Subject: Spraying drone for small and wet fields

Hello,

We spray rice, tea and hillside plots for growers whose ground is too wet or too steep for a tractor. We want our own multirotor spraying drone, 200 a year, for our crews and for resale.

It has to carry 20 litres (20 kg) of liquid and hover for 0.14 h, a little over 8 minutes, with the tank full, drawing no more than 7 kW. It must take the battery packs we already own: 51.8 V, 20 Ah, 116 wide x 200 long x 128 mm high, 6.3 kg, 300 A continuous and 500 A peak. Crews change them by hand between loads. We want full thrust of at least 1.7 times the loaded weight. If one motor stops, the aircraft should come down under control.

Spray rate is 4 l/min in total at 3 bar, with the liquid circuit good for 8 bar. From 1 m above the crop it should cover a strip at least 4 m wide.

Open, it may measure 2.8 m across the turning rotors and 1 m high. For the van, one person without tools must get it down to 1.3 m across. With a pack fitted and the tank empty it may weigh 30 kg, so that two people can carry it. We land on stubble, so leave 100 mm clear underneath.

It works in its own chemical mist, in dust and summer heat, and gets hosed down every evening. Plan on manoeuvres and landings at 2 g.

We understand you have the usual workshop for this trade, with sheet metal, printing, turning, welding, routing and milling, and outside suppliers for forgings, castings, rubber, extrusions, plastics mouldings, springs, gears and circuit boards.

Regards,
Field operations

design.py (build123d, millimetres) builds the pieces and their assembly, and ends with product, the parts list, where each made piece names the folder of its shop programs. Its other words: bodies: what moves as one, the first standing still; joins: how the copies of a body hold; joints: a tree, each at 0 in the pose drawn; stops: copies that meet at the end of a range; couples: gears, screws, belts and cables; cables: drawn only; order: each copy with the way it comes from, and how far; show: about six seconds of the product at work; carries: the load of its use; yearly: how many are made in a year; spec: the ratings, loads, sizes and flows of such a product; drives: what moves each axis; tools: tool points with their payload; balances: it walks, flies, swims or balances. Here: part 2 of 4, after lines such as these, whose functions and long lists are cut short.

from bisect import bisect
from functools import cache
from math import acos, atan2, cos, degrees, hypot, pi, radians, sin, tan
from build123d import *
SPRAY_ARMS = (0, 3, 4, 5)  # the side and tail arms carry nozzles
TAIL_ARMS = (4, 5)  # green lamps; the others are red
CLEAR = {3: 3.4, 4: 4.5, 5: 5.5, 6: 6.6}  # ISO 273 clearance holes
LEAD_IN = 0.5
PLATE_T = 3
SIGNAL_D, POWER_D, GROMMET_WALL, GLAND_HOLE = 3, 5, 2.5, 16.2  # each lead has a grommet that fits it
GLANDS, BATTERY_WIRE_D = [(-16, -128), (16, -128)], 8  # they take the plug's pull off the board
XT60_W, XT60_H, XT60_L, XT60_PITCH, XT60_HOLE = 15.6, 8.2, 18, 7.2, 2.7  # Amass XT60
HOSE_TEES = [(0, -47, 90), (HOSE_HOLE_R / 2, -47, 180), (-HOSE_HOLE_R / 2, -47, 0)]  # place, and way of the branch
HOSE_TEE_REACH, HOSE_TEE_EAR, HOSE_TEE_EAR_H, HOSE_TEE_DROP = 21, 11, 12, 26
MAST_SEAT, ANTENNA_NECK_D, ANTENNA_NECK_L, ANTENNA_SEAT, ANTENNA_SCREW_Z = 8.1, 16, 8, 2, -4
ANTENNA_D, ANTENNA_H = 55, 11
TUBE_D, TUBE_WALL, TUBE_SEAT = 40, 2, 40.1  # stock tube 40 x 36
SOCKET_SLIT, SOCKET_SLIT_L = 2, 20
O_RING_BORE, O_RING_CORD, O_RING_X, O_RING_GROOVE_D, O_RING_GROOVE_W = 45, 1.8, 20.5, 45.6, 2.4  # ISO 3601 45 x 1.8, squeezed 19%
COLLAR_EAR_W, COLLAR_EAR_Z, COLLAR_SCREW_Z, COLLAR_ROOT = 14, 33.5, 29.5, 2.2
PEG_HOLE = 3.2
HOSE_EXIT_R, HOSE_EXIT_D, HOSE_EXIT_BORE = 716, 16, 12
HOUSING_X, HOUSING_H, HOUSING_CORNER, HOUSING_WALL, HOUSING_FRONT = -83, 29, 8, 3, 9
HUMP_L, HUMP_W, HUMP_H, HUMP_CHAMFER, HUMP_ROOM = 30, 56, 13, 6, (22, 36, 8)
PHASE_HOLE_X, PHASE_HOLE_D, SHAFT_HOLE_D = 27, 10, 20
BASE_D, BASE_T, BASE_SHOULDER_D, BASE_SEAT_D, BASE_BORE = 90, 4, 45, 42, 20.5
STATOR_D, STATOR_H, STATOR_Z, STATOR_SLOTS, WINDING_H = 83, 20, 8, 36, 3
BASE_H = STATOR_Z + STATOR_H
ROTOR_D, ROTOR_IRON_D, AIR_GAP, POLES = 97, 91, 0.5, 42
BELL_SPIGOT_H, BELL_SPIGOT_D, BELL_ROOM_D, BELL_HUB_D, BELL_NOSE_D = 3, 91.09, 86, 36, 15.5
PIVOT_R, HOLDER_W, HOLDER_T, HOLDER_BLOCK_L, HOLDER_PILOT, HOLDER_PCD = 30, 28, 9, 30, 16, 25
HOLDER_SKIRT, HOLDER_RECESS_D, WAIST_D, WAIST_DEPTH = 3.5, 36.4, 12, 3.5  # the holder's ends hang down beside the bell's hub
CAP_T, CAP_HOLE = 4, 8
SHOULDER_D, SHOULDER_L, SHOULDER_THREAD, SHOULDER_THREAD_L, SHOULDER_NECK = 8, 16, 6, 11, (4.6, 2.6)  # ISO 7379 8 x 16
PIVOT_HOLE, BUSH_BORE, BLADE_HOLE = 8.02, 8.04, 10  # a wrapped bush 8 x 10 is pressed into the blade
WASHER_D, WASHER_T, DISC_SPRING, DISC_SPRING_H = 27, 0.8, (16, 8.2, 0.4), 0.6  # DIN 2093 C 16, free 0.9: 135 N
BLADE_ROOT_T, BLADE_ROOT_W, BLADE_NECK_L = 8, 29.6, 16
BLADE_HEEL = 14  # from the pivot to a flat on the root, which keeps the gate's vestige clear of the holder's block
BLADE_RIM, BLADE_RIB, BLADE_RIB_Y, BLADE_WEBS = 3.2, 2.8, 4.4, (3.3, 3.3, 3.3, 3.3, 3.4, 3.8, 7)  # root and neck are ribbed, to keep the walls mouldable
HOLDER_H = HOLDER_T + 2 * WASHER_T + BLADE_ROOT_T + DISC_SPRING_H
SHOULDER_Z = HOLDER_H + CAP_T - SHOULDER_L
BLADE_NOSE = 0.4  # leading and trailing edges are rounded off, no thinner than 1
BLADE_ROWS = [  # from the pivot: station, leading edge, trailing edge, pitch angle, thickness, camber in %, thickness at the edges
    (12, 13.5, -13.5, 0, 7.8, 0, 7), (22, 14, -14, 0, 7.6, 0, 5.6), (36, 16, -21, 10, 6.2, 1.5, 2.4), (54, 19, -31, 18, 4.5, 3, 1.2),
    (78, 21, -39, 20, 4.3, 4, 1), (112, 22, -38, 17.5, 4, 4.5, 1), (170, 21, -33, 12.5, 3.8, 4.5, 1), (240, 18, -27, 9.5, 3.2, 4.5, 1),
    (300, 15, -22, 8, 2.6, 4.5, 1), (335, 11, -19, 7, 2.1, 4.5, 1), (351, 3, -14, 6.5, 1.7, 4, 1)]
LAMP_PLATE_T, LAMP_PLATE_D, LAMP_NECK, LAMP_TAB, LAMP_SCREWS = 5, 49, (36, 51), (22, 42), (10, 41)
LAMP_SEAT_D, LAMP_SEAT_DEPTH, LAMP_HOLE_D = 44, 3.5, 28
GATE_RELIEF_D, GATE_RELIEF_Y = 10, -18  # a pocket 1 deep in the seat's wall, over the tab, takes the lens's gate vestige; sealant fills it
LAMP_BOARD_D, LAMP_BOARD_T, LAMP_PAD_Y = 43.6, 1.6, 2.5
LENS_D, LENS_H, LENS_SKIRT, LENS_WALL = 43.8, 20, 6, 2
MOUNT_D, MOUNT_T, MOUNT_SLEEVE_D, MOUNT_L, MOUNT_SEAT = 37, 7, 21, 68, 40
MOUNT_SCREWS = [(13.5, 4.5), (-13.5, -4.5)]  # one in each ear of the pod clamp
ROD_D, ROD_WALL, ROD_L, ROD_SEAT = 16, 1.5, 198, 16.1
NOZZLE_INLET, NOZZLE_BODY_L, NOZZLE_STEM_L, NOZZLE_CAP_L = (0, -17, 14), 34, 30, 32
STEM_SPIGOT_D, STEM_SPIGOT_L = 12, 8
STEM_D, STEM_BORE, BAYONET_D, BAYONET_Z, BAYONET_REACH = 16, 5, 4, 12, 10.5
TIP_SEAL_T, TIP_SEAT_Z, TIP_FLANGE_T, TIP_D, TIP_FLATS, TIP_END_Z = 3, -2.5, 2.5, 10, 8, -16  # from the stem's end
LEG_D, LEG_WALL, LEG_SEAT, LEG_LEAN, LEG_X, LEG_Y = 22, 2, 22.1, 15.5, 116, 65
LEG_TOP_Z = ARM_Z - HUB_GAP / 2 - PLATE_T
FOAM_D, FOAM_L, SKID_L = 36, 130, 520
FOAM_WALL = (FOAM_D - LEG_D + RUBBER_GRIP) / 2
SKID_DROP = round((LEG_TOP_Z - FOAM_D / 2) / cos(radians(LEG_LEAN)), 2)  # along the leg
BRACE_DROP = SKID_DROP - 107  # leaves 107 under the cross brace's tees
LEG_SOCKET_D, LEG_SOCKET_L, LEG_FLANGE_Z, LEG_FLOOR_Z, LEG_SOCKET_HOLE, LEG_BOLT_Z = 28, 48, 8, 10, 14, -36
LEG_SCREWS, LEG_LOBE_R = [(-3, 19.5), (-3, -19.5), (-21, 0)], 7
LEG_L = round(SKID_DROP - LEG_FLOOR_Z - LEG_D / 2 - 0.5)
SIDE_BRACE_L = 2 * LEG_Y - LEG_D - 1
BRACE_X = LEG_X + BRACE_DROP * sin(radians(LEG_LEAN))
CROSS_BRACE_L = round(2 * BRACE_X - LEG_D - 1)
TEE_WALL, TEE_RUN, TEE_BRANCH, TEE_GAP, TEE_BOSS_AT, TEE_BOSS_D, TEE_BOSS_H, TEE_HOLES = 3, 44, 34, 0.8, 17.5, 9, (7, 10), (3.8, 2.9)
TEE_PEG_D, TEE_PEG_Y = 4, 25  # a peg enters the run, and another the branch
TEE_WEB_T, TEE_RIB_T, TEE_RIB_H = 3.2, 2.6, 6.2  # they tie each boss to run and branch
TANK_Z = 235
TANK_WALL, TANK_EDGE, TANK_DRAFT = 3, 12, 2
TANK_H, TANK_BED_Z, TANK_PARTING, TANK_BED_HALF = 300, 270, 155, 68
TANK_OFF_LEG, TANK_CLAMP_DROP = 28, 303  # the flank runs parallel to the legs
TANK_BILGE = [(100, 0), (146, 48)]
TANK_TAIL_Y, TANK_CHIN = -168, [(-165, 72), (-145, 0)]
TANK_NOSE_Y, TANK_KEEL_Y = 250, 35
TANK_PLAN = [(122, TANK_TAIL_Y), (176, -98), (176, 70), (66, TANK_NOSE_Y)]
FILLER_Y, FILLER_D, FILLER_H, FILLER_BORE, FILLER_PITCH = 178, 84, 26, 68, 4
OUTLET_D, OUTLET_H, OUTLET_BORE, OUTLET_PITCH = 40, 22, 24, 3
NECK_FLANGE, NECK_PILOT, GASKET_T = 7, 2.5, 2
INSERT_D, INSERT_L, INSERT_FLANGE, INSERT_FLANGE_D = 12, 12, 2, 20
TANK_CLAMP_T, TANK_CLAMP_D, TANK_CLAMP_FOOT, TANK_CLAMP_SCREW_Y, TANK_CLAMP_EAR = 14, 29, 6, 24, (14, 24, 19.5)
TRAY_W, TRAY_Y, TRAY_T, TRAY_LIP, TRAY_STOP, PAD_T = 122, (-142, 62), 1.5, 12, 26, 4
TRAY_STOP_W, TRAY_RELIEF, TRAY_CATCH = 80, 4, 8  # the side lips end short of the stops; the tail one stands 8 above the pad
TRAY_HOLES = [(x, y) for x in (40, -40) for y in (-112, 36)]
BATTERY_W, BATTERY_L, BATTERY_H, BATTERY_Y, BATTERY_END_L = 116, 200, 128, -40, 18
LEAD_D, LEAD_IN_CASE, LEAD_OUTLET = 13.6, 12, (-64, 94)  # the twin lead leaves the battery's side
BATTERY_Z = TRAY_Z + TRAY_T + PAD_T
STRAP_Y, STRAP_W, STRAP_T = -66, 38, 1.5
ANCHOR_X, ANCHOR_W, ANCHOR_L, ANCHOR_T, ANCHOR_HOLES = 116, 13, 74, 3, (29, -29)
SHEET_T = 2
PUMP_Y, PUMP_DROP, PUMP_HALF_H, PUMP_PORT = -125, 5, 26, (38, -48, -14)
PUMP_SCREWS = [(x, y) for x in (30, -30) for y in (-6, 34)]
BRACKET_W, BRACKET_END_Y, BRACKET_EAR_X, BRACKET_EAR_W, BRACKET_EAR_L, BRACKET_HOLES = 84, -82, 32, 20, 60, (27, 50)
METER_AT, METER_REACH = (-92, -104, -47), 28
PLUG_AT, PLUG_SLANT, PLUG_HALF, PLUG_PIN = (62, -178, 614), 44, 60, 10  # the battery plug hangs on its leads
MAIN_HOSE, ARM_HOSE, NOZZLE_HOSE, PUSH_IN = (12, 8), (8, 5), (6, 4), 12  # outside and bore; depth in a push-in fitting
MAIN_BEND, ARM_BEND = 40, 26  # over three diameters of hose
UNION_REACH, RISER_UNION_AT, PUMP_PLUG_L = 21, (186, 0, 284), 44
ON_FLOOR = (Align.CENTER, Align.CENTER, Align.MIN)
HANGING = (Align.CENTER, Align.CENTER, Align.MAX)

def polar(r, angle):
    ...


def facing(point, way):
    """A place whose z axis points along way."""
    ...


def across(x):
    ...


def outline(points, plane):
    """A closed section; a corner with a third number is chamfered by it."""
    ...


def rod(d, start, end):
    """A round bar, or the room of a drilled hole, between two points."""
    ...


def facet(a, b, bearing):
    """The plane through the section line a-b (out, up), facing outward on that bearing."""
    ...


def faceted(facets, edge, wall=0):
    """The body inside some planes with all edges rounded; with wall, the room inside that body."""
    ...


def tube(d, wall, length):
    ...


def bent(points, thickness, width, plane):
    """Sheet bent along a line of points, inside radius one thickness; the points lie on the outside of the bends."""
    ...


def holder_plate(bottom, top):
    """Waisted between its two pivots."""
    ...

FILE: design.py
def make_blade_holder():
    """The block in its middle stops the folded blades; each shoulder screw stands in a socket over its thread."""
    with BuildPart() as holder:
        add(holder_plate(-HOLDER_SKIRT, HOLDER_H))
        with Locations(*((side * (HOLDER_BLOCK_L / 2 + PIVOT_R), 0, HOLDER_T) for side in (1, -1))):
            Box(2 * PIVOT_R, 2 * HOLDER_W, HOLDER_H, align=ON_FLOOR, mode=Mode.SUBTRACT)
        Cylinder(HOLDER_RECESS_D / 2, HOLDER_SKIRT, align=HANGING, mode=Mode.SUBTRACT)
        Hole(HOLDER_PILOT / 2)
        with Locations((PIVOT_R, 0, HOLDER_T), (-PIVOT_R, 0, HOLDER_T)):
            CounterBoreHole(SHOULDER_THREAD / 2, PIVOT_HOLE / 2, HOLDER_T - SHOULDER_Z)
    return holder.part


def make_holder_cap():
    with BuildPart() as cap:
        add(holder_plate(0, CAP_T))
        Hole(CAP_HOLE / 2)
        with GridLocations(2 * PIVOT_R, 0, 2, 1):
            Hole(PIVOT_HOLE / 2)
    return cap.part


def blade_stations(count=28):
    """Rows on a smooth curve through the given ones, closest together at root and tip."""
    xs = [row[0] for row in BLADE_ROWS]
    rates = [[(b - a) / (q[0] - p[0]) for a, b in zip(p, q)] for p, q in zip(BLADE_ROWS, BLADE_ROWS[1:])]
    slopes = [rates[0], *([2 * a * b / (a + b) if a * b > 0 else 0 for a, b in zip(p, q)] for p, q in zip(rates, rates[1:])), rates[-1]]
    stations = []
    for i in range(count):
        along = i / (count - 1)
        x = xs[0] + (xs[-1] - xs[0]) * (along - sin(2 * pi * along) / (4 * pi))
        k = min(bisect(xs, x), len(xs) - 1) - 1
        step = xs[k + 1] - xs[k]
        t = (x - xs[k]) / step
        stations.append([(1 + 2 * t) * (1 - t) ** 2 * a + t * (1 - t) ** 2 * step * p + t * t * (3 - 2 * t) * b + t * t * (t - 1) * step * q
                         for a, b, p, q in zip(BLADE_ROWS[k], BLADE_ROWS[k + 1], slopes[k], slopes[k + 1])])
    return stations


def mean_line(station, share):
    """The point (y, z) midway between a section's skins, that share of the chord behind its leading edge."""
    _, lead, trail, angle, _, camber, _ = station
    y = lead + (trail - lead) * share
    return y, y * tan(radians(angle)) + 4 * share * (1 - share) * (lead - trail) * camber / 100


def blade_pockets(hand):
    """The room between four ribs that run from the eye through the neck; the web between them thickens, so that they run out without a step."""
    stations = blade_stations()[:len(BLADE_WEBS)]
    inside, end = BLADE_ROOT_W / 2 - BLADE_RIM, stations[-1][0] - 1
    with BuildPart() as web:
        for x, station, thick in [(-BLADE_ROOT_W / 2, stations[0], BLADE_WEBS[0]), *((s[0], s, t) for s, t in zip(stations, BLADE_WEBS))]:
            with BuildSketch(across(x)):
                with BuildLine():
                    over, under = ([(hand * y, z + side * thick / 2) for y, z in (mean_line(station, share) for share in (0, 0.5, 1))] for side in (1, -1))
                    ThreePointArc(*over) if station[5] else Line(over[0], over[2])
                    Line(over[2], under[2])
                    ThreePointArc(*under[::-1]) if station[5] else Line(under[2], under[0])
                    Line(under[0], over[0])
                make_face()
        loft(ruled=True)
    with BuildPart() as pockets:
        with BuildSketch():
            Circle(inside)
            Rectangle(end, 2 * inside, align=(Align.MIN, Align.CENTER))
            Circle(BLADE_HOLE / 2 + BLADE_RIM, mode=Mode.SUBTRACT)
            with GridLocations(0, 2 * BLADE_RIB_Y, 1, 2):
                Rectangle(2 * end + 2, BLADE_RIB, mode=Mode.SUBTRACT)
            offset(amount=-1)
            offset(amount=1)
        extrude(amount=2 * BLADE_ROOT_T, both=True)
        add(web.part, mode=Mode.SUBTRACT)
    return pockets.part


@cache
def blade(hand):
    """With hand 1 the leading edge faces +y. The root runs out into the aerofoil through a thick neck."""
    with BuildPart() as piece:
        for station in blade_stations():
            x, thick, land = station[0], station[4], station[6]
            def skin(share, side):
                (y, z), swell = mean_line(station, share), 2.6 * share ** 0.5 * (1 - share) * (thick - land)
                return hand * y, z + side * (land + swell) / 2
            def nose(share, way):
                y, z = mean_line(station, share)
                return hand * (y + way * BLADE_NOSE), z
            shares = (0, 0.05, 0.15, 0.33, 0.55, 0.8, 1)
            with BuildSketch(across(x)):
                with BuildLine():
                    Spline(*(skin(s, 1) for s in shares))
                    ThreePointArc(skin(1, 1), nose(1, -1), skin(1, -1))
                    Spline(*(skin(s, -1) for s in shares[::-1]))
                    ThreePointArc(skin(0, -1), nose(0, 1), skin(0, 1))
                make_face()
        loft()
        with BuildSketch():
            Circle(BLADE_ROOT_W / 2)
            Rectangle(BLADE_NECK_L, BLADE_ROOT_W, align=(Align.MIN, Align.CENTER))
            with Locations((-BLADE_HEEL, 0)):
                Rectangle(BLADE_ROOT_W, BLADE_ROOT_W, align=(Align.MAX, Align.CENTER), mode=Mode.SUBTRACT)
        extrude(amount=BLADE_ROOT_T / 2, both=True, taper=1.5)
        add(blade_pockets(hand), mode=Mode.SUBTRACT)
        Cylinder(BLADE_HOLE / 2, 2 * BLADE_ROOT_T, mode=Mode.SUBTRACT)
    return piece.part


def make_blade_ccw():
    return blade(1)


def make_blade_cw():
    with BuildPart() as piece:
        add(mirror(blade(1), about=Plane.XZ, mode=Mode.PRIVATE))
    return piece.part


def make_lamp_bracket():
    """Closes the arm's end and seats the lamp; its tab guards the lens from below."""
    with BuildPart() as bracket:
        with BuildSketch() as sketch:
            Circle(LAMP_PLATE_D / 2)
            Rectangle(*LAMP_NECK, align=(Align.CENTER, Align.MIN))
            Rectangle(*LAMP_TAB, align=(Align.CENTER, Align.MAX))
            fillet([v for v in sketch.vertices() if abs(v.Y) > 1], 4.5)
        extrude(amount=LAMP_PLATE_T)
        with Locations((0, 0, LAMP_PLATE_T)):
            CounterBoreHole(LAMP_HOLE_D / 2, LAMP_SEAT_D / 2, LAMP_SEAT_DEPTH)
            with Locations((0, GATE_RELIEF_Y)):
                Hole(GATE_RELIEF_D / 2, LAMP_SEAT_DEPTH)
        with Locations(LAMP_SCREWS, (-LAMP_SCREWS[0], LAMP_SCREWS[1])):
            Hole(CLEAR[3] / 2)
    return bracket.part


def make_lamp_board():
    with BuildPart() as board:
        Cylinder(LAMP_BOARD_D / 2, LAMP_BOARD_T, align=ON_FLOOR)
    return board.part


def lens_dome(wall=0):
    r, top = LENS_D / 2 - wall, LENS_H - wall
    shoulder = r - LENS_SKIRT * tan(radians(2))
    with BuildPart() as dome:
        with BuildSketch(Plane.XZ):
            with BuildLine():
                Polyline((0, top), (0, 0), (r, 0), (shoulder, LENS_SKIRT))
                TangentArc((0, top), (shoulder, LENS_SKIRT), tangent=(1, 0))
            make_face()
        revolve(axis=Axis.Z)
    return dome.part


def make_lens():
    with BuildPart() as lens:
        add(lens_dome())
        add(lens_dome(LENS_WALL), mode=Mode.SUBTRACT)
    return lens.part


def make_rod_mount():
    c, floor = LEAD_IN, MOUNT_SEAT - MOUNT_L
    with BuildPart() as mount:
        revolve(outline([(ROD_D / 2 - ROD_WALL, 0), (MOUNT_D / 2, 0), (MOUNT_D / 2, -MOUNT_T, 1), (MOUNT_SLEEVE_D / 2, -MOUNT_T),
                         (MOUNT_SLEEVE_D / 2, -MOUNT_L, 1),
                         (ROD_SEAT / 2, -MOUNT_L, c), (ROD_SEAT / 2, floor), (ROD_D / 2 - ROD_WALL, floor)], Plane.XZ), Axis.Z)
        with Locations(*MOUNT_SCREWS):
            Hole(CLEAR[3] / 2)
    return mount.part


def make_nozzle_rod():
    return tube(ROD_D, ROD_WALL, ROD_L)


# ================================================================ landing gear
UNLEAN = Rot(0, LEG_LEAN, 0)  # the lower plate's underside, seen from a leg


def make_leg_socket():
    """Built along the leg; its top is cut at the leg's lean"""
    with BuildPart() as socket:
        with BuildSketch(Plane.XY.offset(-LEG_FLANGE_Z)):
            with Locations((-LEG_LOBE_R, 0)):
                RectangleRounded(LEG_SOCKET_D + 2 * LEG_LOBE_R + 2, 2 * (LEG_SCREWS[0][1] + LEG_LOBE_R) - 2, 2 * LEG_LOBE_R + 2)
        extrude(amount=3 * LEG_FLANGE_Z)
        split(bisect_by=Plane(UNLEAN), keep=Keep.BOTTOM)
        add(rod(LEG_SOCKET_D, (0, 0, -LEG_FLANGE_Z), (0, 0, -LEG_SOCKET_L)))
        revolve(outline([(0, LEG_FLANGE_Z), (LEG_SOCKET_HOLE / 2, LEG_FLANGE_Z), (LEG_SOCKET_HOLE / 2, -LEG_FLOOR_Z), (LEG_SEAT / 2, -LEG_FLOOR_Z),
                         (LEG_SEAT / 2, LEAD_IN - LEG_SOCKET_L),
                         (LEG_SEAT / 2 + LEAD_IN, -LEG_SOCKET_L), (0, -LEG_SOCKET_L)], Plane.XZ), Axis.Z, mode=Mode.SUBTRACT)
        with Locations(*(UNLEAN * Pos(x, y) for x, y in LEG_SCREWS)):
            Hole(2, 2.5 * LEG_FLANGE_Z)
        add(rod(CLEAR[4], (0, -LEG_SOCKET_D, LEG_BOLT_Z), (0, LEG_SOCKET_D, LEG_BOLT_Z)), mode=Mode.SUBTRACT)
    return socket.part


def gear_tube(length, holes):
    """A 22 x 18 tube; holes go right through it: (height, bearing)."""
    with BuildPart() as piece:
        add(tube(LEG_D, LEG_WALL, length))
        for z, bearing in holes:
            add(rod(CLEAR[4], (*polar(LEG_D, bearing), z), (*polar(-LEG_D, bearing), z)), mode=Mode.SUBTRACT)
    return piece.part


LEG_TOP = LEG_L + LEG_FLOOR_Z  # the lower plate's underside, from the leg's foot
LEG_HOLES = [(LEG_TOP + LEG_BOLT_Z, 90), (LEG_TOP - BRACE_DROP, 0), (LEG_TOP - SKID_DROP + TEE_PEG_Y, 0)]
SIDE_BRACE_HOLES = [(SIDE_BRACE_L / 2, LEG_LEAN - 90), *((SIDE_BRACE_L / 2 + end * (LEG_Y - TEE_PEG_Y), 0) for end in (1, -1))]
CROSS_BRACE_HOLES = [(CROSS_BRACE_L / 2 + end * (BRACE_X - TEE_PEG_Y), 0) for end in (1, -1)]
SKID_HOLES = [(SKID_L / 2 + end * LEG_Y, 0) for end in (1, -1)]


def make_leg():
    return gear_tube(LEG_L, LEG_HOLES)


def make_side_brace():
    return gear_tube(SIDE_BRACE_L, SIDE_BRACE_HOLES)


def make_cross_brace():
    return gear_tube(CROSS_BRACE_L, CROSS_BRACE_HOLES)


def make_skid():
    return gear_tube(SKID_L, SKID_HOLES)


def make_skid_foam():
    return tube(FOAM_D, FOAM_WALL, FOAM_L)


def make_tee_half():
    """Two halves, each screwed into the other, squeeze a run and a branch of 22 mm tube; their pegs keep the tubes from creeping out."""
    outside = LEG_D + 2 * TEE_WALL
    with BuildPart() as half:
        add(rod(outside, (-TEE_RUN, 0, 0), (TEE_RUN, 0, 0)))
        add(rod(outside - 0.2, (0, 0, 0), (0, 2 * TEE_BRANCH, 0)))
        with BuildSketch(Plane.XY.offset(TEE_GAP / 2)):
            with Locations((0, TEE_BRANCH)):
                Rectangle(TEE_RUN, 2 * TEE_BRANCH, align=(Align.CENTER, Align.MAX))
        extrude(amount=outside / 2, taper=1.5, mode=Mode.INTERSECT)
        rim = TEE_BOSS_AT + TEE_BOSS_D / 2 - 0.3
        with BuildSketch(Plane.XY.offset(TEE_GAP / 2)):  # a web fills both corners
            with Locations((0, rim / 2)):
                RectangleRounded(2 * rim, rim, TEE_BOSS_D / 2 - 0.3)
            Polygon((-rim + 1, TEE_BOSS_AT + 2), (rim - 1, TEE_BOSS_AT + 2), (LEG_D / 2, TEE_BRANCH - 2), (-LEG_D / 2, TEE_BRANCH - 2), align=None)
        extrude(amount=TEE_WEB_T, taper=1.5)
        with BuildSketch(Plane.XY.offset(TEE_GAP / 2)):  # two ribs run from each boss
            with Locations((0, TEE_BOSS_AT)):
                Rectangle(2 * TEE_BOSS_AT, TEE_RIB_T)
            with Locations((TEE_BOSS_AT, 0), (-TEE_BOSS_AT, 0)):
                Rectangle(TEE_RIB_T, TEE_BOSS_AT, align=(Align.CENTER, Align.MIN))
        extrude(amount=TEE_RIB_H, taper=1.5)
        for side, height, hole in zip((1, -1), TEE_BOSS_H, TEE_HOLES):
            with Locations((side * TEE_BOSS_AT, TEE_BOSS_AT, TEE_GAP / 2)):
                Cone(TEE_BOSS_D / 2 - 0.1, TEE_BOSS_D / 2 - 0.4, height - TEE_GAP / 2, align=ON_FLOOR)
                Cylinder(hole / 2, height, align=ON_FLOOR, mode=Mode.SUBTRACT)
        add(rod(LEG_D, (-TEE_RUN, 0, 0), (TEE_RUN, 0, 0)), mode=Mode.SUBTRACT)
        add(rod(LEG_D, (0, 0, 0), (0, 2 * TEE_BRANCH, 0)), mode=Mode.SUBTRACT)
        with Locations((0, 0, LEG_D / 2 - LEG_WALL), (0, TEE_PEG_Y, LEG_D / 2 - LEG_WALL)):
            Cone(TEE_PEG_D / 2 - 0.1, TEE_PEG_D / 2, LEG_WALL + 1, align=ON_FLOOR)
    return half.part


# ================================================================ tank
def flank(z):
    """A point of the tank's side, where it runs beside the legs."""
    return LEG_X + (LEG_TOP_Z - TANK_Z - z) * tan(radians(LEG_LEAN)) - TANK_OFF_LEG / cos(radians(LEG_LEAN)), z


@cache
def tank_body(wall=0):
    """A faceted hull, widest at the parting, with a shoulder on each side of the battery's bed."""
    level = lambda z, way: Plane(origin=(0, 0, z), z_dir=(0, 0, way))
    lean = tan(radians(TANK_DRAFT))
    def wall_on(a, b, side, slope):
        out = Vector(side * (b[1] - a[1]), a[0] - b[0]).normalized()
        return Plane(origin=(side * a[0], a[1], TANK_PARTING), z_dir=(out.X, out.Y, slope))
    corners = [(a, b, side) for a, b in (TANK_PLAN[:2], TANK_PLAN[2:]) for side in (1, -1)]
    chin = [(-y, z) for y, z in TANK_CHIN]
    upper = [*(facet(flank(TANK_PARTING), flank(TANK_H), b) for b in (0, 180)), *(wall_on(*corner, 0.15) for corner in corners),
             facet((-TANK_TAIL_Y, TANK_PARTING), (-TANK_TAIL_Y - 100 * lean, TANK_PARTING + 100), 270),
             facet((TANK_NOSE_Y, TANK_PARTING), (TANK_NOSE_Y - 100 * lean, TANK_PARTING + 100), 90)]
    lower = [level(0, -1), *(facet(p, q, b) for p, q in (TANK_BILGE, (TANK_BILGE[1], flank(TANK_PARTING))) for b in (0, 180)),
             *(wall_on(*corner, -0.12) for corner in corners), facet(chin[1], chin[0], 270), facet(chin[0], (-TANK_TAIL_Y, TANK_PARTING), 270),
             facet((TANK_KEEL_Y, 0), (TANK_NOSE_Y, TANK_PARTING - TANK_EDGE / 2), 90)]
    with BuildPart() as body:
        add(faceted([*upper, *lower, level(TANK_BED_Z, 1)], TANK_EDGE, wall))
        for bearing in (0, 180):
            bank = facet((-TANK_BED_HALF, TANK_BED_Z), (-TANK_BED_HALF - 16, TANK_H), bearing)
            add(faceted([*upper, bank, level(TANK_H, 1), level(TANK_BED_Z - 3 * TANK_EDGE, -1)], TANK_EDGE, wall))
    return body.part


CHIN_ANGLE = degrees(atan2(TANK_CHIN[0][1] - TANK_CHIN[1][1], TANK_CHIN[1][0] - TANK_CHIN[0][0]))
BRACKET_Z = -PUMP_DROP - SHEET_T  # its underside
EAR_OFF = INSERT_FLANGE + SHEET_T
BRACKET_KNEE_Y = TANK_CHIN[1][0] - EAR_OFF / sin(radians(CHIN_ANGLE)) - BRACKET_Z / tan(radians(CHIN_ANGLE))
EARS = Pos(0, BRACKET_KNEE_Y, BRACKET_Z) * Rot(180 - CHIN_ANGLE, 0, 0)  # on the ears' outer face, y up the ear, z out


def insert_places():
    """On the tank's skin, z pointing out: for the leg clamps, the tray, the strap anchors and the pump's bracket."""
    beside_leg = lambda turn, y: Pos(0, 0, -TANK_Z) * Rot(0, 0, turn) * Pos(LEG_X, y, LEG_TOP_Z) * Rot(0, -LEG_LEAN, 0) * Pos(-TANK_OFF_LEG, 0,
                                                                                                                              -TANK_CLAMP_DROP) * Rot(0, 90, 0)
    return [*(beside_leg(turn, end * (LEG_Y - TANK_CLAMP_SCREW_Y)) for turn in (0, 180) for end in (1, -1)),
            *(Pos(x, y, TANK_BED_Z) for x, y in TRAY_HOLES), *(Pos(side * ANCHOR_X, STRAP_Y + y, TANK_H) for side in (1, -1) for y in ANCHOR_HOLES),
            *(EARS * Pos(side * BRACKET_EAR_X, y, -EAR_OFF) for side in (1, -1) for y in BRACKET_HOLES)]


def make_tank():
    with BuildPart() as tank:
        add(tank_body())
        add(tank_body(TANK_WALL), mode=Mode.SUBTRACT)
        with Locations((0, FILLER_Y, TANK_BED_Z)):
            Hole(FILLER_BORE / 2 + NECK_PILOT, 2 * TANK_WALL)
        Hole(OUTLET_BORE / 2 + NECK_PILOT, 2 * TANK_WALL)
        with Locations(*insert_places()):
            Hole(INSERT_D / 2, 2 * TANK_WALL)
    return tank.part


def make_tank_clamp():
    """A slit ring on the leg, with a foot for the tank's insert; turned over, it serves the other hand."""
    sole, (ear_w, ear_l, screw_y) = INSERT_FLANGE - TANK_OFF_LEG, TANK_CLAMP_EAR
    with BuildPart() as clamp:
        with BuildSketch() as sketch:
            Circle(TANK_CLAMP_D / 2)
            Rectangle(-sole, ear_w, align=(Align.MAX, Align.CENTER))
            Rectangle(ear_w, ear_l, align=(Align.CENTER, Align.MIN))
            with Locations((sole, 0)):
                Rectangle(TANK_CLAMP_FOOT, TANK_CLAMP_SCREW_Y + 7, align=(Align.MIN, Align.MAX))
            fillet([v for v in sketch.vertices() if sole + 1 < v.X and ear_w / 2 - 0.01 < abs(v.Y) < ear_l - 1], COLLAR_ROOT)
            Circle(LEG_SEAT / 2, mode=Mode.SUBTRACT)
            Rectangle(SOCKET_SLIT, 2 * ear_l, align=(Align.CENTER, Align.MIN), mode=Mode.SUBTRACT)
        extrude(amount=TANK_CLAMP_T / 2, both=True)
        add(rod(4, (0, screw_y, 0), (-ear_w, screw_y, 0)), mode=Mode.SUBTRACT)
        add(rod(CLEAR[4], (0, screw_y, 0), (ear_w, screw_y, 0)), mode=Mode.SUBTRACT)
        add(rod(CLEAR[5], (sole, -TANK_CLAMP_SCREW_Y, 0), (0, -TANK_CLAMP_SCREW_Y, 0)), mode=Mode.SUBTRACT)
    return clamp.part


TRAY_CATCH_H = TRAY_T + PAD_T + TRAY_CATCH


def make_battery_tray():
    """The battery is lifted in over the low tail lip, and then lies between four walls."""
    tail, nose = TRAY_Y
    with BuildPart() as tray:
        with Locations((0, (tail + nose) / 2)):
            add(bent([(-TRAY_W / 2, TRAY_LIP), (-TRAY_W / 2, 0), (TRAY_W / 2, 0), (TRAY_W / 2, TRAY_LIP)], TRAY_T, nose - tail - 2 * TRAY_RELIEF, Plane.XZ))
        add(bent([(tail, TRAY_CATCH_H), (tail, 0), (nose, 0), (nose, TRAY_STOP)], TRAY_T, TRAY_STOP_W, Plane.YZ))
        with Locations(*TRAY_HOLES):
            Hole(CLEAR[5] / 2)
    return tray.part


def make_battery_pad():
    """Keeps the battery off the screw heads"""
    with BuildPart() as pad:
        with BuildSketch():
            with Locations((0, sum(TRAY_Y) / 2)):
                RectangleRounded(BATTERY_W - 6, TRAY_Y[1] - TRAY_Y[0] - 2 * TRAY_RELIEF, 4)
            with Locations(*TRAY_HOLES):
                Circle(6, mode=Mode.SUBTRACT)
        extrude(amount=PAD_T)
    return pad.part


def make_strap_anchor():
    """A flat bar on two inserts; the strap goes round it between them, and so has no lever on the tank's wall."""
    with BuildPart() as anchor:
        with BuildSketch():
            SlotOverall(ANCHOR_L, ANCHOR_W, rotation=90)
        extrude(amount=ANCHOR_T)
        with Locations(*((0, y) for y in ANCHOR_HOLES)):
            Hole(CLEAR[5] / 2)
    return anchor.part


BRACKET_FORK_Y = BRACKET_KNEE_Y + 8  # the gap between the ears runs through the bend to here


def make_pump_bracket():
    """Hangs from two ears on the tank's chin and reaches under its bottom."""
    ear_tip = EARS * Pos(0, BRACKET_EAR_L)
    with BuildPart() as bracket:
        add(bent([(ear_tip.position.Y, ear_tip.position.Z), (BRACKET_KNEE_Y, BRACKET_Z), (BRACKET_END_Y, BRACKET_Z)], SHEET_T, BRACKET_W, Plane.YZ))
        with BuildSketch(Plane.XY.offset(BRACKET_Z)):
            with Locations((0, BRACKET_FORK_Y)):
                RectangleRounded(2 * BRACKET_EAR_X - BRACKET_EAR_W, BRACKET_W, 3, align=(Align.CENTER, Align.MAX))
        extrude(amount=2 * BRACKET_EAR_L, mode=Mode.SUBTRACT)
        with Locations(*(EARS * Pos(side * BRACKET_EAR_X, y) for side in (1, -1) for y in BRACKET_HOLES)):
            Hole(CLEAR[5] / 2, SHEET_T + 0.5)
        with Locations(*((x, PUMP_Y + y, BRACKET_Z) for x, y in PUMP_SCREWS)):
            Hole(CLEAR[4] / 2, SHEET_T + 0.5)
    return bracket.part


# ================================================================ bought parts
@cache
def make_screw(d, length, button=False):
    """ISO 4762 cap screw, or ISO 7380 button head."""
    across_head, high, key = ({3: (5.7, 1.65, 2), 4: (7.6, 2.2, 2.5), 5: (9.5, 2.75, 3)} if button else {3: (5.5, 3, 2.5), 4: (7, 4, 3),
                                                                                                                            5: (8.5, 5, 4)})[d]
    head = [(across_head / 2, 0.15 * high), (0.42 * across_head, 0.6 * high), (0.65 * key, high)] if button else [(across_head / 2, high, 0.1 * d)]
    with BuildPart() as screw:
        revolve(outline([(0, -length), (d / 2, -length, 0.12 * d), (d / 2, 0), (across_head / 2, 0), *head, (0, high)], Plane.XZ), Axis.Z)
        with BuildSketch(Plane.XY.offset(high)):
            RegularPolygon(key / 2, 6, major_radius=False)
        extrude(amount=-0.55 * high, mode=Mode.SUBTRACT)
    return screw.part


def make_tapping_screw():
    with BuildPart() as screw:
        revolve(outline([(0, -16), (0.35, -16), (1.75, -13.2), (1.75, 0), (3.3, 0), (3.3, 1.7), (2.25, 2.9), (0, 2.9)], Plane.XZ), Axis.Z)
    return screw.part


@cache
def make_lock_nut(d):
    flats, hexagon, high = {3: (5.5, 2.4, 4), 4: (7, 3.2, 5)}[d]
    with BuildPart() as nut:
        with BuildSketch():
            RegularPolygon(flats / 2, 6, major_radius=False)
        extrude(amount=hexagon)
        Cylinder(0.46 * flats, high, align=ON_FLOOR)
        Hole(d / 2)
    return nut.part


@cache
def make_ring(bore, outside, high):
    """A washer, spacer, gasket or bearing ring."""
    return tube(outside, (outside - bore) / 2, high)


def make_pin(d, length):
    with BuildPart() as pin:
        Cylinder(d / 2, length, align=ON_FLOOR)
        chamfer(pin.edges().filter_by(GeomType.CIRCLE), d / 10)
    return pin.part


def make_o_ring():
    with BuildPart() as ring:
        Torus((O_RING_GROOVE_D + O_RING_CORD) / 2, O_RING_CORD / 2)
    return ring.part


def make_shoulder_screw():
    """Its shoulder ends at z = 0."""
    r, thread, (neck_d, neck_l), top = SHOULDER_D / 2, SHOULDER_THREAD / 2, SHOULDER_NECK, SHOULDER_L + 5.5
    with BuildPart() as screw:
        revolve(outline([(0, -SHOULDER_THREAD_L), (thread, -SHOULDER_THREAD_L, 0.6), (thread, -neck_l), (neck_d / 2, -neck_l), (neck_d / 2, 0), (r, 0, 0.25),
                         (r, SHOULDER_L), (6.5, SHOULDER_L), (6.5, top, 0.5), (0, top)], Plane.XZ), Axis.Z)
        with BuildSketch(Plane.XY.offset(top)):
            RegularPolygon(2, 6, major_radius=False)
        extrude(amount=-3.3, mode=Mode.SUBTRACT)
    return screw.part


def make_disc_spring():
    """As it sits, pressed down from 0.9."""
    outside, bore, thick = DISC_SPRING
    with BuildPart() as spring:
        revolve(outline([(outside / 2, 0), (outside / 2, thick), (bore / 2, DISC_SPRING_H), (bore / 2, DISC_SPRING_H - thick)], Plane.XZ), Axis.Z)
    return spring.part


def make_grommet(lead):
    """It closes on a lead of that diameter."""
    bore, r = lead / 2, lead / 2 + GROMMET_WALL
    with BuildPart() as grommet:
        revolve(outline([(bore, -1.5, 0.4), (r - 0.2, -1.5), (r + 0.8, -0.3), (r + 0.8, 0), (r, 0), (r, PLATE_T), (r + 2, PLATE_T), (r + 2, PLATE_T + 1.5, 0.5),
                         (bore, PLATE_T + 1.5, 0.4)], Plane.XZ), Axis.Z)
    return grommet.part


def make_hose_grommet():
    """It lies in the underside of the arm's tube, whose axis is x, and takes its curve."""
    inside = TUBE_D - 2 * TUBE_WALL
    with BuildPart() as grommet:
        for d, low, high in ((HOSE_EXIT_D + 1.6, inside - 2, inside), (HOSE_EXIT_D, inside, TUBE_D), (HOSE_EXIT_D + 4, TUBE_D, TUBE_D + 3)):
            with BuildPart():
                with BuildSketch(Plane.YZ):
                    Circle(high / 2)
                    Circle(low / 2, mode=Mode.SUBTRACT)
                extrude(amount=d, both=True)
                Cylinder(d / 2, TUBE_D, align=HANGING, mode=Mode.INTERSECT)
        Hole(HOSE_EXIT_BORE / 2)
    return grommet.part


def make_bush(hole, length):
    """Lines a hole that leads pass through"""
    r = hole / 2
    with BuildPart() as bush:
        revolve(outline([(r - 1, -1, 0.3), (r + 1, -1), (r + 1, 0), (r + 0.1, 0), (r + 0.1, length, 0.3), (r - 1, length, 0.3)], Plane.XZ), Axis.Z)
    return bush.part


def make_gland():
    """M16 x 1.5, with its dome nut drawn down on an 8 mm lead"""
    with BuildPart() as gland:
        revolve(outline([(0, -8), (8, -8, 0.7), (8, 13), (9, 13), (9, 22, 3), (0, 22)], Plane.XZ), Axis.Z)
        for z, high in ((0, 4.5), (5.5, 8)):
            with BuildSketch(Plane.XY.offset(z)):
                RegularPolygon(19 / 2, 6, major_radius=False)
            extrude(amount=high)
        Hole(BATTERY_WIRE_D / 2 + 0.05)
    return gland.part

def make_gland_nut():
    with BuildPart() as nut:
        with BuildSketch():
            RegularPolygon(22 / 2, 6, major_radius=False)
        extrude(amount=5)
        Hole(8)
    return nut.part


def make_stator():
    """36 teeth, each with its coil"""
    with BuildPart() as stator:
        with BuildSketch():
            Circle(STATOR_D / 2)
            with PolarLocations(STATOR_D / 2, STATOR_SLOTS, 180 / STATOR_SLOTS):
                Rectangle(6, 1.6, mode=Mode.SUBTRACT)
            Circle(BASE_SEAT_D / 2 + 0.02, mode=Mode.SUBTRACT)
        extrude(amount=STATOR_H)
        with BuildSketch(Plane.XY.offset(-WINDING_H)):
            with PolarLocations(STATOR_D / 2 - 15, STATOR_SLOTS):
                Polygon((0, -2), (11.5, -3), (11.5, 3), (0, 2), align=None)
        extrude(amount=STATOR_H + 2 * WINDING_H)
    return stator.part


MAGNET_RING_Z = STATOR_Z - 2


def make_magnet_ring():
    """A steel ring with 42 magnets bonded inside."""
    with BuildPart() as ring:
        add(tube(ROTOR_D, (ROTOR_D - ROTOR_IRON_D) / 2, BASE_H + BELL_SPIGOT_H - MAGNET_RING_Z))
        with BuildSketch(Plane.XY.offset(STATOR_Z - MAGNET_RING_Z)):
            with PolarLocations(STATOR_D / 2 + AIR_GAP, POLES):
                Rectangle((ROTOR_IRON_D - STATOR_D) / 2, 5, align=(Align.MIN, Align.CENTER))
        extrude(amount=STATOR_H - 0.5)
    return ring.part


CONTROLLER_H = 9
PHASE_PLUG_AT, PHASE_PLUG, PHASE_PLUG_NOSE = (-4, -13), (16, 14, 9), (8, 11, 7)  # where the plug meets its socket; length, width, height


def phase_plug_nose(tight=0):
    """One corner is cut off, so that it enters one way only."""
    _, wide, high = PHASE_PLUG_NOSE
    y, z = wide / 2 + tight, high / 2 + tight
    return outline([(-y, -z), (y, -z), (y, z, 2.5), (-y, z)], Plane.YZ)


def make_phase_plug():
    """On the motor's three leads; its nose points along +x"""
    with BuildPart() as plug:
        Box(*PHASE_PLUG, align=(Align.MAX, Align.CENTER, Align.CENTER))
        extrude(phase_plug_nose(0.02), PHASE_PLUG_NOSE[0])
    return plug.part


PHASE_SOCKET = Pos(*PHASE_PLUG_AT, CONTROLLER_H + PHASE_PLUG[2] / 2)


def make_motor_controller():
    """A potted board on a heat spreader, with two capacitors and the socket for the motor's plug"""
    hump = HOUSING_X + HUMP_L / 2
    with BuildPart() as controller:
        with BuildSketch():
            with Locations((hump - 10, 0)):
                RectangleRounded(PHASE_HOLE_X + 14 - hump, 41, 5, align=(Align.MIN, Align.CENTER))
        extrude(amount=CONTROLLER_H)
        with Locations((hump, 8.5, 0), (hump, -8.5, 0)):
            Cylinder(8, HOUSING_H + HUMP_ROOM[2] - 2, align=ON_FLOOR)
        with Locations(PHASE_SOCKET):
            Box(*PHASE_PLUG, align=(Align.MIN, Align.CENTER, Align.CENTER))
        extrude(PHASE_SOCKET * phase_plug_nose(), PHASE_PLUG_NOSE[0], mode=Mode.SUBTRACT)
    return controller.part


def push_in(mouth, way, hose):
    """The room in a push-in socket for a hose of that outside and bore."""
    return rod(hose[0], mouth, Vector(mouth) - Vector(way) * PUSH_IN)


def make_nozzle_body():
    """Takes the rod's end above; the knob at its side covers the anti-drip diaphragm."""
    x, y, top = NOZZLE_INLET
    valve = -16
    with BuildPart() as body:
        revolve(outline([(0, 0), (ROD_SEAT / 2, 0), (ROD_SEAT / 2, 20), (10.5, 20, 1), (10.5, 12), (9.5, 10), (9.5, -6), (11, -8), (11, -26), (13, -27),
                         (13, -NOZZLE_BODY_L, 1), (0, -NOZZLE_BODY_L)], Plane.XZ), Axis.Z)
        with Locations((0, 0, valve)):
            add(revolve(outline([(0, 0), (0, 7.5), (22, 7.5), (22, 13, 1), (34, 13, 1), (34, 9.5), (45, 9, 1.5), (45, 0)], Plane.XY), Axis.X,
                        mode=Mode.PRIVATE))
        add(rod(11, (x, y, valve - 6), NOZZLE_INLET))
        add(rod(9, (x, y, valve), (0, 0, valve)))
        add(push_in(NOZZLE_INLET, (0, 0, 1), NOZZLE_HOSE), mode=Mode.SUBTRACT)
        for d, start, end in ((4, NOZZLE_INLET, (x, y, valve - 3)), (3.6, (x, y, valve), (0, 0, valve)), (STEM_BORE, (0, 0, valve + 3), (0, 0, -NOZZLE_BODY_L)),
                              (STEM_SPIGOT_D, (0, 0, STEM_SPIGOT_L - NOZZLE_BODY_L), (0, 0, -NOZZLE_BODY_L))):
            add(rod(d, start, end), mode=Mode.SUBTRACT)
    return body.part


def make_nozzle_stem():
    """The body's outlet, from its end at z = 0; its serrated spigot is pressed into the body with the two bayonet pins fore and aft."""
    with BuildPart() as stem:
        Cylinder(STEM_D / 2, NOZZLE_STEM_L, align=ON_FLOOR)
        Cylinder(STEM_SPIGOT_D / 2 + 0.04, NOZZLE_STEM_L + STEM_SPIGOT_L, align=ON_FLOOR)
        Hole(STEM_BORE / 2)
        for side in (1, -1):
            add(rod(BAYONET_D, (0, side * STEM_BORE, BAYONET_Z), (0, side * BAYONET_REACH, BAYONET_Z)))
    return stem.part


def make_nozzle_cap():
    """A winged quarter-turn cap; the flats in its lip key the tip, so that the fan stands across the track each time. z = 0 is the stem's end."""
    top, bore, lip, way_in = NOZZLE_CAP_L - 9, STEM_D / 2 + 0.1, TIP_SEAT_Z - TIP_FLANGE_T, BAYONET_D + 0.4
    with BuildPart() as cap:
        revolve(outline([(bore, top), (13, top, 1), (13, 4), (9, -9), (0, -9), (0, lip), (bore, lip)], Plane.XZ), Axis.Z)
        for side in (1, -1):
            extrude(outline([(side * 9, -7), (side * 18, 8), (side * 18, top - 2, 1.5), (side * 12, top - 2)], Plane.XZ), 2, both=True)
        with BuildSketch():
            Circle(TIP_D / 2 + 0.1)
            Rectangle(2 * TIP_D, TIP_FLATS + 0.2, mode=Mode.INTERSECT)
        extrude(amount=-9, mode=Mode.SUBTRACT)
        with Locations((0, 0, BAYONET_Z - BAYONET_D / 2)):  # the pins come down two grooves, and turn a quarter to the ends of their tracks
            Box(2 * BAYONET_REACH + 0.8, way_in, top, align=ON_FLOOR, mode=Mode.SUBTRACT)
        with BuildSketch(Plane.XY.offset(BAYONET_Z - BAYONET_D / 2)):
            with PolarLocations(0, 2):
                with Locations((-BAYONET_D / 2, 0)):
                    Rectangle(2 * BAYONET_REACH, 2 * BAYONET_REACH, align=(Align.MIN, Align.MIN))
            Circle(BAYONET_REACH + 0.4, mode=Mode.INTERSECT)
        extrude(amount=BAYONET_D, mode=Mode.SUBTRACT)
    return cap.part


def make_nozzle_tip():
    """110 degree flat fan, size 025; slit and flats lie along x. z = 0 is the stem's end."""
    neck, end = TIP_SEAT_Z - TIP_FLANGE_T, TIP_END_Z
    with BuildPart() as tip:
        revolve(outline([(2.5, TIP_SEAT_Z), (7.5, TIP_SEAT_Z), (7.5, neck), (TIP_D / 2, neck), (TIP_D / 2, end, 1.5), (0.6, end), (0.6, end + 4), (2.5, end + 6)],
                        Plane.XZ), Axis.Z)
        with Locations((0, 0, neck)):
            with GridLocations(0, TIP_FLATS + 2, 1, 2):
                Box(TIP_D, 2, neck - end, align=HANGING, mode=Mode.SUBTRACT)
        extrude(outline([(0, end + 2.5), (1.2, end - 1), (-1.2, end - 1)], Plane.YZ), TIP_D, both=True, mode=Mode.SUBTRACT)
    return tip.part


def make_union(inlet, outlet):
    """A straight push-in reducer along z."""
    r, a, b = UNION_REACH, inlet[0] / 2, outlet[0] / 2
    with BuildPart() as union:
        revolve(outline([(a, -r), (a + 2.5, -r), (a + 2.5, 2 - r), (a + 1.5, 2 - r), (a + 1.5, 3 - r), (a + 3.2, 3 - r), (a + 3.2, -5), (b + 1.5, -2),
                         (b + 1.5, 2), (b + 3.2, 5),
                         (b + 3.2, r - 3), (b + 1.5, r - 3), (b + 1.5, r - 2), (b + 2.5, r - 2), (b + 2.5, r), (b, r), (b, r - PUSH_IN),
                         (outlet[1] / 2, r - PUSH_IN),
                         (inlet[1] / 2, PUSH_IN - r), (a, PUSH_IN - r)], Plane.XZ), Axis.Z)
    return union.part


def make_hose_tee():
    """Its run lies along y and its branch along +x"""
    ways = ((0, 1, 0), (0, -1, 0), (1, 0, 0))
    with BuildPart() as tee:
        add(rod(14.5, (0, -HOSE_TEE_REACH, 0), (0, HOSE_TEE_REACH, 0)))
        add(rod(14, (0, 0, 0), (HOSE_TEE_REACH, 0, 0)))
        with Locations((HOSE_TEE_EAR, HOSE_TEE_EAR)):
            Cylinder(3.5, HOSE_TEE_EAR_H)
            with Locations((-3, -3)):
                Box(8, 8, 4)
            Hole(CLEAR[3] / 2)
        for way in ways:
            add(push_in(Vector(way) * HOSE_TEE_REACH, way, ARM_HOSE), mode=Mode.SUBTRACT)
        add(rod(ARM_HOSE[1] + 1, (0, -HOSE_TEE_REACH, 0), (0, HOSE_TEE_REACH, 0)), mode=Mode.SUBTRACT)
        add(rod(ARM_HOSE[1], (0, 0, 0), (HOSE_TEE_REACH, 0, 0)), mode=Mode.SUBTRACT)
    return tee.part


def hose(size, start, way_in, points, end, way_out):
    """A hose from the floor of one push-in socket to that of the next; start and end are the sockets' mouths."""
    start, end, way_in, way_out = Vector(start), Vector(end), Vector(way_in), Vector(way_out)
    first, last = start + way_in, end - way_out
    with BuildPart() as piece:
        with BuildLine() as path:
            Line(start - way_in * PUSH_IN, first)
            Spline(first, *points, last, tangents=(way_in, way_out), tangent_scalars=(1, 1))
            Line(last, end + way_out * PUSH_IN)
        with BuildSketch(Plane(origin=start - way_in * PUSH_IN, z_dir=way_in)):
            Circle(size[0] / 2)
            Circle(size[1] / 2, mode=Mode.SUBTRACT)
        sweep(path=path.wire())
    return piece.part


def elbow_hose(start, corner, end):
    """A main hose in one quarter bend, between two sockets' mouths."""
    start, corner, end = Vector(start), Vector(corner), Vector(end)
    way_in, way_out = (corner - start).normalized(), (end - corner).normalized()
    with BuildPart() as piece:
        with BuildLine() as path:
            FilletPolyline(start - way_in * PUSH_IN, corner, end + way_out * PUSH_IN, radius=MAIN_BEND)
        with BuildSketch(Plane(origin=start - way_in * PUSH_IN, z_dir=way_in)):
            Circle(MAIN_HOSE[0] / 2)
            Circle(MAIN_HOSE[1] / 2, mode=Mode.SUBTRACT)
        sweep(path=path.wire())
    return piece.part


PUMP_Z = BRACKET_Z - PUMP_HALF_H
PUMP_PORT_AT = (PUMP_PORT[0], PUMP_Y + PUMP_PORT[1], PUMP_Z + PUMP_PORT[2])
OUTLET_MOUTH = (-28, 0, METER_AT[2])
UP_LEG = Vector(-sin(radians(LEG_LEAN)), 0, cos(radians(LEG_LEAN)))
TEE_Z = LEG_TOP_Z - HOSE_TEE_DROP


def make_sump_hose():
    x, y, z = METER_AT
    return elbow_hose(OUTLET_MOUTH, (x, 0, z), (x, y + METER_REACH, z))


def make_suction_hose():
    x, y, z = METER_AT
    port = Vector(-PUMP_PORT_AT[0], *PUMP_PORT_AT[1:])
    return elbow_hose((x, y - METER_REACH, z), (x, port.Y, z), port)


def make_riser_hose():
    bends = [(84, -168, -40), (124, -150, -10), (158, -116, 42), (184, -68, 104), (202, -20, 168), (201, -2, 222)]
    return hose(MAIN_HOSE, PUMP_PORT_AT, (1, 0, 0), bends, Vector(RISER_UNION_AT) - UP_LEG * UNION_REACH, UP_LEG)


def make_feed_hose():
    z = TEE_Z - TANK_Z
    bends = [(160, 2, 376), (124, 16, 424), (70, 36, z - 20), (18, 24, z - 4)]
    return hose(ARM_HOSE, Vector(RISER_UNION_AT) + UP_LEG * UNION_REACH, UP_LEG, bends, (0, HOSE_TEES[0][1] + HOSE_TEE_REACH, z), (0, -1, 0))


def make_link_hose():
    return tube(ARM_HOSE[0], (ARM_HOSE[0] - ARM_HOSE[1]) / 2, HOSE_TEES[1][0] - 2 * (HOSE_TEE_REACH - PUSH_IN))


def make_nozzle_hose(i):
    """From the i-th nozzle's union to its body, in the pod's frame."""
    union, inlet = SPRAY_UNIONS[i], SPRAY_BODIES[i] * Pos(NOZZLE_INLET)
    mouth = (union * Pos(0, 0, UNION_REACH)).position
    beside_rod = inlet.position + Vector(0, 0, 25 if SPRAY_ARMS[i] in TAIL_ARMS else 95)
    return hose(NOZZLE_HOSE, mouth, (mouth - union.position).normalized(), [beside_rod], inlet.position, DOWN)


def make_pump():
    """Diaphragm head at -y, eccentric housing in the middle, motor at +y; its foot is on top."""
    x, y, z = PUMP_PORT
    with BuildPart() as pump:
        with BuildSketch(Plane.XZ.offset(35)):
            RectangleRounded(54, 2 * PUMP_HALF_H - 2, 10)
        extrude(amount=24)
        with BuildSketch(Plane.XZ.offset(59)):
            with GridLocations(38, 34, 2, 2):
                Circle(3.5)
            Circle(14)
            for turn in (1, -1):  # ribs run out to the head's four screws
                Rectangle(hypot(38, 34), 3, rotation=turn * degrees(atan2(34, 38)))
        extrude(amount=3)
        with BuildSketch(Plane.XZ.offset(62)):
            with GridLocations(38, 34, 2, 2):
                RegularPolygon(1.5, 6, major_radius=False)
        extrude(amount=-2, mode=Mode.SUBTRACT)
        with BuildSketch(Plane.XZ.offset(-8)):
            RectangleRounded(48, 46, 8)
        extrude(amount=43)
        add(rod(2 * PUMP_HALF_H - 3, (0, 8, 0), (0, 61, 0)))
        with BuildSketch(Plane.XY.offset(PUMP_HALF_H)):
            with Locations((0, 14)):
                RectangleRounded(76, 54, 6)
        extrude(amount=-9)
        add(rod(19, (-x, y, z), (x, y, z)))
        add(rod(MAIN_HOSE[1], (-x, y, z), (x, y, z)), mode=Mode.SUBTRACT)
        for side in (1, -1):
            add(push_in((side * x, y, z), (side, 0, 0), MAIN_HOSE), mode=Mode.SUBTRACT)
        with Locations(*((*spot, PUMP_HALF_H) for spot in PUMP_SCREWS)):
            Hole(2, 9)
        add(pump_rotor(0.05), mode=Mode.SUBTRACT)
        add(rod(26, (0, -26, 0), (0, -10, 0)), mode=Mode.SUBTRACT)
    return pump.part


def pump_rotor(play=0):
    with BuildPart() as rotor:
        add(rod(6 + 2 * play, (0, -32 - play, 0), (0, 61 + play, 0)))
        add(rod(30 + 20 * play, (0, 18 - play, 0), (0, 48 + play, 0)))
    return rotor.part


def make_pump_rotor():
    """With the eccentric that works the diaphragm"""
    with BuildPart() as rotor:
        add(pump_rotor())
        add(rod(19, (0, -24, 1.5), (0, -12, 1.5)))
    return rotor.part


def make_flow_meter():
    with BuildPart() as meter:
        Cylinder(18, 24)
        chamfer(meter.edges().filter_by(GeomType.CIRCLE), 3)
        add(rod(17, (0, -METER_REACH, 0), (0, METER_REACH, 0)))
        add(rod(MAIN_HOSE[1], (0, -METER_REACH, 0), (0, METER_REACH, 0)), mode=Mode.SUBTRACT)
        for side in (1, -1):
            add(push_in((0, side * METER_REACH, 0), (0, side, 0), MAIN_HOSE), mode=Mode.SUBTRACT)
    return meter.part


def make_neck(d, bore, high):
    """A threaded neck for spin welding; its rim is z = 0, its flange lies on the tank and its pilot enters the hole."""
    flange, pilot = d / 2 + NECK_FLANGE, bore / 2 + NECK_PILOT - 0.05
    with BuildPart() as neck:
        revolve(outline([(bore / 2, 0), (d / 2, 0), (d / 2, 3 - high), (flange, 3 - high, 1.5), (flange, -high), (pilot, -high),
                         (pilot, -high - TANK_WALL, LEAD_IN),
                         (bore / 2, -high - TANK_WALL)], Plane.XZ), Axis.Z)
    return neck.part


GASKET_SQUEEZE = 0.4
CAP_THREAD_L = 16


def screw_cap(d):
    """Ribbed, for a neck of that diameter whose rim is z = 0."""
    seat = GASKET_T - GASKET_SQUEEZE
    with BuildPart() as cap:
        revolve(outline([(0, seat), (d / 2, seat), (d / 2, -CAP_THREAD_L), (d / 2 + 3.5, -CAP_THREAD_L), (d / 2 + 3.5, seat + 3, 1.5), (0, seat + 3)],
                        Plane.XZ), Axis.Z)
        with PolarLocations(d / 2 + 3.5, 12):
            Box(3, 4, CAP_THREAD_L - 1, align=HANGING)
    return cap.part


def make_filler_cap():
    """The boss on top holds the vent valve"""
    with BuildPart() as cap:
        add(screw_cap(FILLER_D))
        add(rod(18, (0, 0, GASKET_T), (0, 0, 11)))
        Hole(1.5)
    return cap.part


def make_filler_strainer():
    r = FILLER_BORE / 2
    with BuildPart() as basket:
        revolve(outline([(r - 2, 1), (r + 1.5, 1), (r + 1.5, 0), (r - 0.8, 0), (r - 8, -70), (0, -70), (0, -68.8), (r - 9.1, -68.8)], Plane.XZ), Axis.Z)
        with Locations((0, 0, -36)):
            with PolarLocations(r - 4, 12):
                Box(12, 3, 52, mode=Mode.SUBTRACT)
    return basket.part


def make_outlet_cap():
    """With a strainer that stands in the sump, and a push-in elbow; built neck down"""
    drop = -OUTLET_MOUTH[2] - OUTLET_H
    mouth = (OUTLET_MOUTH[0], 0, drop)
    with BuildPart() as cap:
        add(screw_cap(OUTLET_D))
        add(rod(20, (0, 0, -22), (0, 0, drop + 9)))
        add(rod(17, (0, 0, drop), mouth))
        add(rod(15, (0, 0, -20), (0, 0, drop + 6)), mode=Mode.SUBTRACT)
        add(rod(MAIN_HOSE[1], (0, 0, drop), mouth), mode=Mode.SUBTRACT)
        add(push_in(mouth, (-1, 0, 0), MAIN_HOSE), mode=Mode.SUBTRACT)
        with Locations((0, 0, -12)):
            with PolarLocations(9, 8):
                Box(6, 3, 14, mode=Mode.SUBTRACT)
    return cap.part


def make_tank_insert():
    """A blind polyethylene boss round a brass nut; spun into its hole, it fuses with the wall"""
    body, flange, floor = INSERT_D / 2 - 0.05, INSERT_FLANGE_D / 2, 2 - INSERT_L
    with BuildPart() as insert:
        revolve(outline([(2.5, INSERT_FLANGE), (flange, INSERT_FLANGE, 0.5), (flange, 0), (body, 0), (body, -INSERT_L, 1), (0, -INSERT_L), (0, floor),
                         (2.5, floor)], Plane.XZ), Axis.Z)
    return insert.part


def make_battery():
    """Its tail face carries two grip pads and the charge display."""
    with BuildPart() as battery:
        Box(BATTERY_W, BATTERY_L, BATTERY_H, align=ON_FLOOR)
        fillet(battery.edges(), 5)
        with BuildSketch(Plane.XZ.offset(BATTERY_L / 2)):
            with Locations((14, 26), (14, 98)):
                Polygon((-32, -17), (-9, -17), (-5, -10), (5, -10), (9, -17), (32, -17), (32, 17), (9, 17), (5, 10), (-5, 10), (-9, 17), (-32, 17), align=None)
        extrude(amount=1.5)
        with BuildSketch(Plane.XZ.offset(BATTERY_L / 2)):
            with Locations((-42, 58)):
                RectangleRounded(11, 34, 2)
            with Locations((-46, 112)):
                Circle(4)
        extrude(amount=-2, mode=Mode.SUBTRACT)
        with BuildSketch(Plane.XZ.offset(BATTERY_L / 2 - BATTERY_END_L)):  # the seam of the case's tail cover
            with Locations((0, BATTERY_H / 2)):
                Rectangle(BATTERY_W + 2, BATTERY_H + 2)
                RectangleRounded(BATTERY_W - 1.6, BATTERY_H - 1.6, 4.2, mode=Mode.SUBTRACT)
        extrude(amount=1, mode=Mode.SUBTRACT)
        with BuildSketch(Plane.XY.offset(BATTERY_H)):  # the handle lies flush in the top
            with Locations((0, 48)):
                RectangleRounded(BATTERY_W - 16, 60, 8)
                Rectangle(BATTERY_W, 20, mode=Mode.SUBTRACT)
        extrude(amount=-12, mode=Mode.SUBTRACT)
        with Locations(facing((BATTERY_W / 2, *LEAD_OUTLET), (1, 0, 0))):
            Hole(LEAD_D / 2 + 0.05, LEAD_IN_CASE)
    return battery.part


def make_battery_strap():
    """Over the battery, with an eye round the bar of each anchor."""
    bar, eye = (ANCHOR_X, TANK_H + INSERT_FLANGE + ANCHOR_T / 2), (ANCHOR_W + 0.1, ANCHOR_T + 0.1)
    top, foot, edge = BATTERY_Z + BATTERY_H, bar[1] + eye[1] / 2, BATTERY_W / 2 - 1
    with BuildPart() as strap:
        with BuildSketch(Plane.XZ):
            with BuildLine():
                FilletPolyline((bar[0], foot), (edge, top), (-edge, top), (-bar[0], foot), radius=4)
                offset(amount=STRAP_T, side=Side.RIGHT)
            make_face()
            with Locations(bar, (-bar[0], bar[1])):
                RectangleRounded(eye[0] + 2 * STRAP_T, eye[1] + 2 * STRAP_T, STRAP_T)
                Rectangle(*eye, mode=Mode.SUBTRACT)
        extrude(amount=STRAP_W / 2, both=True)
    return strap.part


def make_battery_plug(pins):
    """One half of the anti-spark plug in its sleeve; the halves meet at x = 0."""
    with BuildPart() as plug:
        for x, wide, thick in ((0, 48, 24), (34, 48, 24), (PLUG_HALF, 24, 14)):
            with BuildSketch(across(x)):
                RectangleRounded(thick, wide, 6)
        loft(ruled=True)
        for z in (11, -11):
            add(rod(PLUG_PIN + (0.04 if pins else 0), (0, 0, z), (-18 if pins else 19, 0, z)), mode=Mode.ADD if pins else Mode.SUBTRACT)
    return plug.part


PLUG = Pos(PLUG_AT) * Rot(0, 0, -20) * Rot(0, PLUG_SLANT, 0)


def make_battery_lead():
    """The battery's sleeved twin lead, with its half of the plug."""
    tail, beyond = ((PLUG * Pos(x, 0, 0)).position for x in (PLUG_HALF - 6, PLUG_HALF + 2))
    way, outlet = (beyond - tail).normalized(), Vector(BATTERY_W / 2 + 2, BATTERY_Y + LEAD_OUTLET[0], TANK_Z + BATTERY_Z + LEAD_OUTLET[1])
    with BuildPart() as lead:
        with BuildLine() as path:
            Line(tail, beyond)
            Spline(beyond, (150, -192, 540), (184, -152, 538), (158, -114, 568), (100, -104, 601), outlet, tangents=(way, (-1, 0, 0)), tangent_scalars=(1, 1))
            Line(outlet, outlet - Vector(LEAD_IN_CASE + 2, 0, 0))
        with BuildSketch(Plane(origin=tail, z_dir=way)):
            Circle(LEAD_D / 2)
        sweep(path=path.wire())
        add(PLUG * make_battery_plug(False))
    return lead.part


def make_case(length, width, high, corner=3):
    """A small moulded case standing on z = 0."""
    with BuildPart() as case:
        with BuildSketch():
            RectangleRounded(length, width, corner)
        extrude(amount=high)
        chamfer(case.edges().group_by(Axis.Z)[-1], corner / 3)
    return case.part


FLIGHT_CONTROLLER, POWER_MODULE, CAN_HUB, RADIO, DUST_CAP = (73, 46, 17), (53, 34, 14), (36, 42, 12), (56, 44, 20), (30, 12, 42)


def make_radio():
    """With its fan under a guard"""
    with BuildPart() as radio:
        add(make_case(*RADIO))
        with BuildSketch(Plane.XY.offset(RADIO[2])):
            Circle(16)
            Circle(6, mode=Mode.SUBTRACT)
            with PolarLocations(10, 6):
                Rectangle(14, 2, mode=Mode.SUBTRACT)
        extrude(amount=-5, mode=Mode.SUBTRACT)
    return radio.part


XT60_ENTRY, XT60_GRIP = 8, 9


def make_xt60(plug):
    """Along x; the plug's nose enters the socket's mouth at x = 0."""
    with BuildPart() as half:
        Box(XT60_GRIP if plug else XT60_L, XT60_W, XT60_H, align=(Align.MIN if plug else Align.MAX, Align.CENTER, Align.MIN))
        with BuildSketch(Plane.YZ):
            with Locations((0, XT60_H / 2)):
                Polygon((-6.6, -3), (4.6, -3), (6.6, -1.2), (6.6, 1.2), (4.6, 3), (-6.6, 3), align=None)
            if plug:
                offset(amount=0.02, kind=Kind.INTERSECTION)
        extrude(amount=-XT60_ENTRY, mode=Mode.ADD if plug else Mode.SUBTRACT)
    return half.part


def make_antenna():
    r, neck, z = ANTENNA_D / 2, ANTENNA_NECK_D / 2, ANTENNA_SCREW_Z
    with BuildPart() as antenna:
        revolve(outline([(0, ANTENNA_H), (r - 8, ANTENNA_H), (r, ANTENNA_H - 4), (r, 3), (r - 5, 0), (neck, 0), (neck, -ANTENNA_NECK_L, 0.5),
                         (MAST_SEAT / 2, -ANTENNA_NECK_L, 0.3), (MAST_SEAT / 2, ANTENNA_SEAT), (0, ANTENNA_SEAT)], Plane.XZ), Axis.Z)
        add(rod(3, (0, 0, z), (0, -r, z)), mode=Mode.SUBTRACT)
        add(rod(PEG_HOLE, (0, 0, z), (0, r, z)), mode=Mode.SUBTRACT)
    return antenna.part
